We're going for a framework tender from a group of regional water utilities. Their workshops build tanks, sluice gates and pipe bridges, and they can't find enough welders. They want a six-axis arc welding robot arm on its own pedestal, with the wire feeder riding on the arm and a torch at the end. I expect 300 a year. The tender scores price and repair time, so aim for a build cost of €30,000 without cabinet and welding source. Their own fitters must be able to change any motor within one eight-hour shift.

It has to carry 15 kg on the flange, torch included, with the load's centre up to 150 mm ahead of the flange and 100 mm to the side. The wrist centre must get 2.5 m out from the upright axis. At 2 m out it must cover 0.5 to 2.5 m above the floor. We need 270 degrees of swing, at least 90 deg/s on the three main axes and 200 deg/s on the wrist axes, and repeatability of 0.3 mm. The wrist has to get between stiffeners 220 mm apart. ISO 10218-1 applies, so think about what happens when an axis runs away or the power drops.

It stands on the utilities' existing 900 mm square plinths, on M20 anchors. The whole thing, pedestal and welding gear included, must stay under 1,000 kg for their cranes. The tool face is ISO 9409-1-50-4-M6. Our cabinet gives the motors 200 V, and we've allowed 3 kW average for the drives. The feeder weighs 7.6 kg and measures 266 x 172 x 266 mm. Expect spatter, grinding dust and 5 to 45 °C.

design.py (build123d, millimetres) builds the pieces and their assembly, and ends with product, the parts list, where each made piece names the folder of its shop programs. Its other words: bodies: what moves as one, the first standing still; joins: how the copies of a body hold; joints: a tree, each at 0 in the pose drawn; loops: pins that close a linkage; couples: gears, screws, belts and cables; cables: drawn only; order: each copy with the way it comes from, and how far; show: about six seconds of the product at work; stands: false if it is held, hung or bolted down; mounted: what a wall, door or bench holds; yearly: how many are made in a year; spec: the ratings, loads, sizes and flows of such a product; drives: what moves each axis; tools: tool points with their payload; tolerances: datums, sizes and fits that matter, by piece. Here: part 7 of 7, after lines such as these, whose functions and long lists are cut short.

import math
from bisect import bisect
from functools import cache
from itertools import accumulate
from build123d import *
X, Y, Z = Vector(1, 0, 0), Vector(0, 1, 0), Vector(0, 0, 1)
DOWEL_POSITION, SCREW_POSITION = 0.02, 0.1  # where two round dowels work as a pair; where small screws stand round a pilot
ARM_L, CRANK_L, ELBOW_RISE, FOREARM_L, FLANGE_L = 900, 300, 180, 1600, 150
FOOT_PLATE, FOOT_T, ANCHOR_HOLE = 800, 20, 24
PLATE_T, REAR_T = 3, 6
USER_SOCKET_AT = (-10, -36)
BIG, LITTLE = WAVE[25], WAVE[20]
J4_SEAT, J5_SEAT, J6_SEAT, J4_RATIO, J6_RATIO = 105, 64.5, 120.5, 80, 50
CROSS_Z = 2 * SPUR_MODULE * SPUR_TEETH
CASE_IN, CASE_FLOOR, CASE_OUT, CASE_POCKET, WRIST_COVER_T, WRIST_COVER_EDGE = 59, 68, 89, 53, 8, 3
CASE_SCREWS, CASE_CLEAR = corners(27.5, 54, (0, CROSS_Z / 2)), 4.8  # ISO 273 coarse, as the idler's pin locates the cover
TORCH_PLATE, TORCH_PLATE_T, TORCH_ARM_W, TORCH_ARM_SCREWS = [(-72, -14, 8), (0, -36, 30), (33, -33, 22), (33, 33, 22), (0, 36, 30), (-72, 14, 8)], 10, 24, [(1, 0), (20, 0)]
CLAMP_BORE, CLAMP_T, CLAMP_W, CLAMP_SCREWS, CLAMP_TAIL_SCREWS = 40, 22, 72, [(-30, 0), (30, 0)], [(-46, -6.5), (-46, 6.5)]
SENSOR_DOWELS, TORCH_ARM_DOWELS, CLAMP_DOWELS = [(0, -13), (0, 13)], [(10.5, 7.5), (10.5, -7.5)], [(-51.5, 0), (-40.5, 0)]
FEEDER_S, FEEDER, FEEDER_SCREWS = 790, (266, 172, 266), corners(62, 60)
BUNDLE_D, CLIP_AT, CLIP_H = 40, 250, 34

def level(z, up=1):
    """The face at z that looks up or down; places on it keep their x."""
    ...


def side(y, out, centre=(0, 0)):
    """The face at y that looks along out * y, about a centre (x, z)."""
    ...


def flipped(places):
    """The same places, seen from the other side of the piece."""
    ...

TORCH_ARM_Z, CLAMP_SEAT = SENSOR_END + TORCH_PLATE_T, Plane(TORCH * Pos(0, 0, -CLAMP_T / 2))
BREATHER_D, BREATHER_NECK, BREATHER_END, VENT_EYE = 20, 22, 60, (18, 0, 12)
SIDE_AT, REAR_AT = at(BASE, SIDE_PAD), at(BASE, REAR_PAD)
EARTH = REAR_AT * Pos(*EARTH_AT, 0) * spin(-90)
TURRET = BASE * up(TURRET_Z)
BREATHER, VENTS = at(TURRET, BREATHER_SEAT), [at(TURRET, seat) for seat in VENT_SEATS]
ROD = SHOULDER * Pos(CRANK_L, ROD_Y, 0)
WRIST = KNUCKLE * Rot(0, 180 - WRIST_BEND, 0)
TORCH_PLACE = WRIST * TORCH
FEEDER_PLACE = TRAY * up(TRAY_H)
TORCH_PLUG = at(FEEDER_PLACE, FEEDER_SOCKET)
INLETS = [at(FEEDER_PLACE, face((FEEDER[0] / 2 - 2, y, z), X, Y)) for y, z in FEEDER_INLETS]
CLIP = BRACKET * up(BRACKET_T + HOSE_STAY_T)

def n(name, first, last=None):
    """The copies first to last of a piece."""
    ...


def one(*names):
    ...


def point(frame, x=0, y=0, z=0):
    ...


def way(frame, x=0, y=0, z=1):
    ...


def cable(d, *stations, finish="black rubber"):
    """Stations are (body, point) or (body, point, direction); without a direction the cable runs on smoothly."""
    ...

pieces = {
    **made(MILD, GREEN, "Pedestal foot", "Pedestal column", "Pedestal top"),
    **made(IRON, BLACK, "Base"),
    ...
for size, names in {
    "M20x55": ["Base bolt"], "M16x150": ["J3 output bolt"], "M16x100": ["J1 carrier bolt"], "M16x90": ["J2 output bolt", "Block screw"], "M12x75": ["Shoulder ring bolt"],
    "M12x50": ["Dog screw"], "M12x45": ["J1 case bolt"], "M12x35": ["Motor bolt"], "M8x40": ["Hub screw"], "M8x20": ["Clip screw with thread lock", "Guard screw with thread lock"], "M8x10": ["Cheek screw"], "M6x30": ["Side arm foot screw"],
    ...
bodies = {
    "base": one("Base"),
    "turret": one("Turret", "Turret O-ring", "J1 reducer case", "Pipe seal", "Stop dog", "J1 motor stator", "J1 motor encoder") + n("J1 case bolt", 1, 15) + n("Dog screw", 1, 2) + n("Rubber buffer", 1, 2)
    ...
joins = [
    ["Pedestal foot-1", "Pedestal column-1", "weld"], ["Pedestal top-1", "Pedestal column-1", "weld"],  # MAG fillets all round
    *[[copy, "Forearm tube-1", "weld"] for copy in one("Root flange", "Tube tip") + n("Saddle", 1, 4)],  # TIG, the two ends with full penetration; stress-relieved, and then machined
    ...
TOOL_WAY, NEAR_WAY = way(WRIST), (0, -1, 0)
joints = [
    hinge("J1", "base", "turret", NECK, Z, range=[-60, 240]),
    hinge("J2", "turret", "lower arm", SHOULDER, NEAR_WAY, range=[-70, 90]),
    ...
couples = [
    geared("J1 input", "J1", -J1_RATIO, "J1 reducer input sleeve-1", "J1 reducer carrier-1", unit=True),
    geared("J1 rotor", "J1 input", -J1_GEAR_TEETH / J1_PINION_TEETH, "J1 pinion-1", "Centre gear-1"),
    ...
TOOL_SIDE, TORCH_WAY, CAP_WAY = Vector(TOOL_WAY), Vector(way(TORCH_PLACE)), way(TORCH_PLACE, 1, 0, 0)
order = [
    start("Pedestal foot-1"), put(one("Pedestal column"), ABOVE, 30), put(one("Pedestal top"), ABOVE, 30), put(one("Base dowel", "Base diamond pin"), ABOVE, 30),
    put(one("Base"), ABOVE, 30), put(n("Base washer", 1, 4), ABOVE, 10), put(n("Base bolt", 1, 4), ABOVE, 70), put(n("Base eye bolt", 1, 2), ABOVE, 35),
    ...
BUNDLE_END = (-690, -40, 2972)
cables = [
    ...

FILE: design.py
    cable(6, ("turret", point(VENTS[0], *VENT_EYE), way(VENTS[0], 1, 0, 0)), ("turret", point(TURRET, -225, -143, 172), (1, 0, -0.3)), ("turret", point(TURRET, -128, -140, 135), (0.4, 0, -1)),
          ("turret", point(TURRET, -112, -126, 82), (0.5, 0.6, -0.7)), ("turret", point(VENTS[1], *VENT_EYE), way(VENTS[1], -1, 0, 0)), finish="#d8d8d0 plastic"),  # the breather's tube
    cable(5, ("base", point(EARTH, 26.5, 0, 2.8), -Z), ("base", (-205, 425, 960), -Z), ("base", (-212, 300, 900), -Y), ("base", (-205, 140, 800), -Z), ("base", (-200, 140, 150), -Z),
          ("base", (-200, 330, FOOT_T + 3), Y), ("base", (-200, 460, FOOT_T + 3), Y), ("base", (-200, 620, 3), Y)),
    cable(9, ("base", point(SIDE_AT, *USER_SOCKET_AT, PLATE_T + 46), -X), ("base", (-352, 50, 1005), -Z), ("base", (-290, 85, 860), (0.3, 0.1, -1)), ("base", (-280, 95, 120), -Z),
          ("base", (-280, 260, FOOT_T + 5), Y), ("base", (-280, 460, FOOT_T + 5), Y), ("base", (-280, 620, 5), Y), finish="#8d9094 plastic"),
    # The welding package: sleeved bundle, its four tails, the torch hose, and the sensor's lead with its spare coil
    cable(BUNDLE_D, ("base", (-300, 930, 20), -Y), ("base", (-300, 770, 200), Z), ("base", (-300, 770, 720), Z), ("base", (-155, 700, 995)), ("base", (-47, 560, 1210)), ("turret", (15, 440, 1380)),
          ("turret", (135, 330, 1650)), ("turret", (195, 195, 2050)), ("forearm", (220, 25, 2490)), ("forearm", (290, 0, 2700), Z), ("forearm", point(CLIP, 16, 0, CLIP_H), way(CLIP, -1, 0, 0)),
          ("forearm", point(CLIP, -16, 0, CLIP_H), way(CLIP, -1, 0, 0)), ("forearm", (-130, -30, 2926), -X), ("forearm", (-480, -40, 2925), -X), ("forearm", BUNDLE_END, (-1, 0, 0.3))),
    cable(8, ("forearm", point(CLIP, -125, -12, CLIP_H), way(CLIP, 1, -0.8, 0)), ("forearm", point(CLIP, -80, -39, CLIP_H - 8), way(CLIP, 1, -0.15, -0.3)), ("forearm", (172, -44, 2838), (1, 0, -0.9)), ("forearm", (216, -26, 2740), (0.2, 0.15, -1)), ("forearm", (236, 8, 2575), (0, 0.2, -1)),
          finish="#2c3790 plastic"),  # the gas hose leaves the sleeve at the clip, and cuts the corner
    *[cable(d, ("forearm", BUNDLE_END, (-1, 0, 0.3)), ("forearm", bend), ("forearm", point(inlet, z=36), -X))
      for d, bend, inlet in zip((10, 12, 18, 18), ((-803, -45, 3070), (-828, -45, 3022), (-815, -45, 3004), (-810, 0, 2955)), INLETS)],
    cable(30, ("forearm", point(TORCH_PLUG, z=200), -X), ("forearm", (-1597, 5, 2987)), ("forearm", (-1728, 0, 3025)), ("wrist", (-1900, 0, 3080), -X), ("flange", (-2057, 0, 3031)),
          ("flange", (-2125, 0, 2942)), ("flange", point(TORCH_PLACE, z=-150), TORCH_WAY)),
    cable(5, ("forearm", point(FEEDER_PLACE, 2 - FEEDER[0] / 2, -40, 70), -X), ("forearm", (-1335, -50, 2868), -X), ("forearm", (-1440, -50, 2858), -X), ("forearm", (-1505, -45, 2900), Z),
          ("forearm", (-1450, -38, 2948), X), ("forearm", (-1398, -44, 2905), -Z), ("forearm", (-1445, -42, 2872), -X), ("forearm", (-1482, -32, 2915), Z), ("forearm", (-1597, 5, 2969), -X),
          ("forearm", (-1728, 18, 3025)), ("wrist", (-1900, 18, 3080), -X), ("flange", (-2057, 18, 3031)), ("flange", (-2125, 18, 2942)), ("flange", point(TORCH_PLACE, 0, 26, -145), TORCH_WAY),
          ("flange", point(TORCH_PLACE, -18, 31, -100)), ("flange", point(WRIST, 28, 28, 290)), ("flange", point(WRIST, 4, 62, 234), way(WRIST, z=-1)), ("flange", point(WRIST, 0, 40, 210), way(WRIST, 0, -1, 0))),
    cable(6, ("forearm", point(FEEDER_PLACE, FEEDER[0] / 2 - 2, -62, 70), X), ("forearm", (-895, -62, 2915), -Z), ("forearm", (-850, -55, 2868), X), ("forearm", (-800, -50, 2915), Z),
          ("forearm", (-840, -60, 2950), -X), ("forearm", (-875, -70, 2905), -Z), ("forearm", (-760, -62, 2872), X), ("forearm", BUNDLE_END, (1, 0, 0.5))),
]


def dowel_pairs(*pairs):
    """Two round dowels go in together only if their holes are jig-reamed to a close position."""
    return {"general": "ISO 2768-mK", "features": [{"at": point(plane.location, x, y, -2), "position": DOWEL_POSITION} for plane, places in pairs for x, y in places]}


def register(*patterns):
    """Screw holes that are placed from a pilot or pin, which is the first of the places."""
    return {"general": "ISO 2768-mK", "features": [{"at": point(plane.location, x, y, -5), "position": SCREW_POSITION} for plane, places in patterns for x, y in places]}


tolerances = {
    "Knuckle": register((side(J5_SEAT, 1), [(0, 0), *BIG["ring"]])),
    "Wrist housing": register((level(J6_SEAT), [(0, 0), *LITTLE["ring"]]), (side(-CASE_FLOOR, -1), [(0, CROSS_Z / 2)]), (side(-CASE_OUT, -1), CASE_SCREWS)),
    "Wrist cover": register((level(WRIST_COVER_T), [(0, CROSS_Z / 2), *CASE_SCREWS])),
    "Torch plate": dowel_pairs((level(TORCH_PLATE_T), TORCH_ARM_DOWELS)),
    "Torch arm": dowel_pairs((level(TORCH_ARM_Z, -1), flipped(TORCH_ARM_DOWELS)), (CLAMP_SEAT, CLAMP_DOWELS)),
    "Torch clamp": dowel_pairs((level(CLAMP_T / 2), CLAMP_DOWELS)),
}

product = {
    "name": "Six-axis arc welding robot arm",
    "yearly": 300,
    "pieces": pieces,
    "bodies": bodies,
    "joins": joins,
    "joints": joints,
    "loops": [{"between": ["rod", "forearm"], "at": point(ROD, z=ARM_L), "axis": list(NEAR_WAY)}],
    "couples": couples,
    # Through crank and rod, J3 bears the forearm's moment about the elbow; J2 is left with about 1020 N m at rest, at full reach and payload.
    "drives": [
        {"joint": "J1", "by": one("J1 motor stator", "J1 motor rotor"), "rated": 2400, "peak": 6000, "speed": 110, "brake": True},
        {"joint": "J2", "by": one("Shoulder motor stator", "Shoulder motor rotor"), "rated": 1560, "peak": 3900, "speed": 100, "brake": True},
        {"joint": "J3", "by": n("Shoulder motor stator", 2) + n("Shoulder motor rotor", 2), "rated": 1560, "peak": 3900, "speed": 100, "brake": True},
        {"joint": "J4", "by": one("Wrist motor stator", "Wrist motor rotor"), "rated": 63, "peak": 137, "speed": 240, "brake": True},
        {"joint": "J5", "by": n("Wrist motor stator", 2) + n("Wrist motor rotor", 2), "rated": 63, "peak": 137, "speed": 240, "brake": True, "with": "J4"},
        {"joint": "J6", "by": n("Wrist motor stator", 3) + n("Wrist motor rotor", 3), "rated": 25, "peak": 56, "speed": 300, "brake": True, "with": "J5"},  # and with J4
    ],
    "tools": [{"on": "Tool flange-1", "at": point(WRIST, z=FLANGE_L), "payload_kg": 15}],
    "cables": cables,
    "tolerances": tolerances,
    "order": order,
    "show": [
        {"move": {"J1": 35, "J2": 35, "J3": 25, "J5": 15}, "seconds": 1.3},
        {"move": {"J1": -20, "J2": 42, "J3": 18, "J4": 30, "J6": -45}, "seconds": 1.8, "steady": True},
        {"move": {"J1": -45, "J2": 10, "J3": 35, "J4": -45, "J5": -35, "J6": 60}, "seconds": 1.3},
        {"move": {"J1": 110, "J2": -20, "J3": 5, "J4": 0, "J5": 30, "J6": 0}, "seconds": 1.7},
        {"move": {"J1": 0, "J2": 0, "J3": 0, "J5": 0}, "seconds": 1.3},
    ],
    "stands": False,
    "mounted": ["Pedestal foot-1"],  # on eight floor anchors, which are the site's and left out
    # The robot's mass is an estimate, 560 kg; the pedestal adds 225 kg and the welding package 18 kg.
    "spec": {"grams": 803000, "volts": 200, "watts": 3000, "mates": [["Tool flange-1", "PCD 50"]]},
}
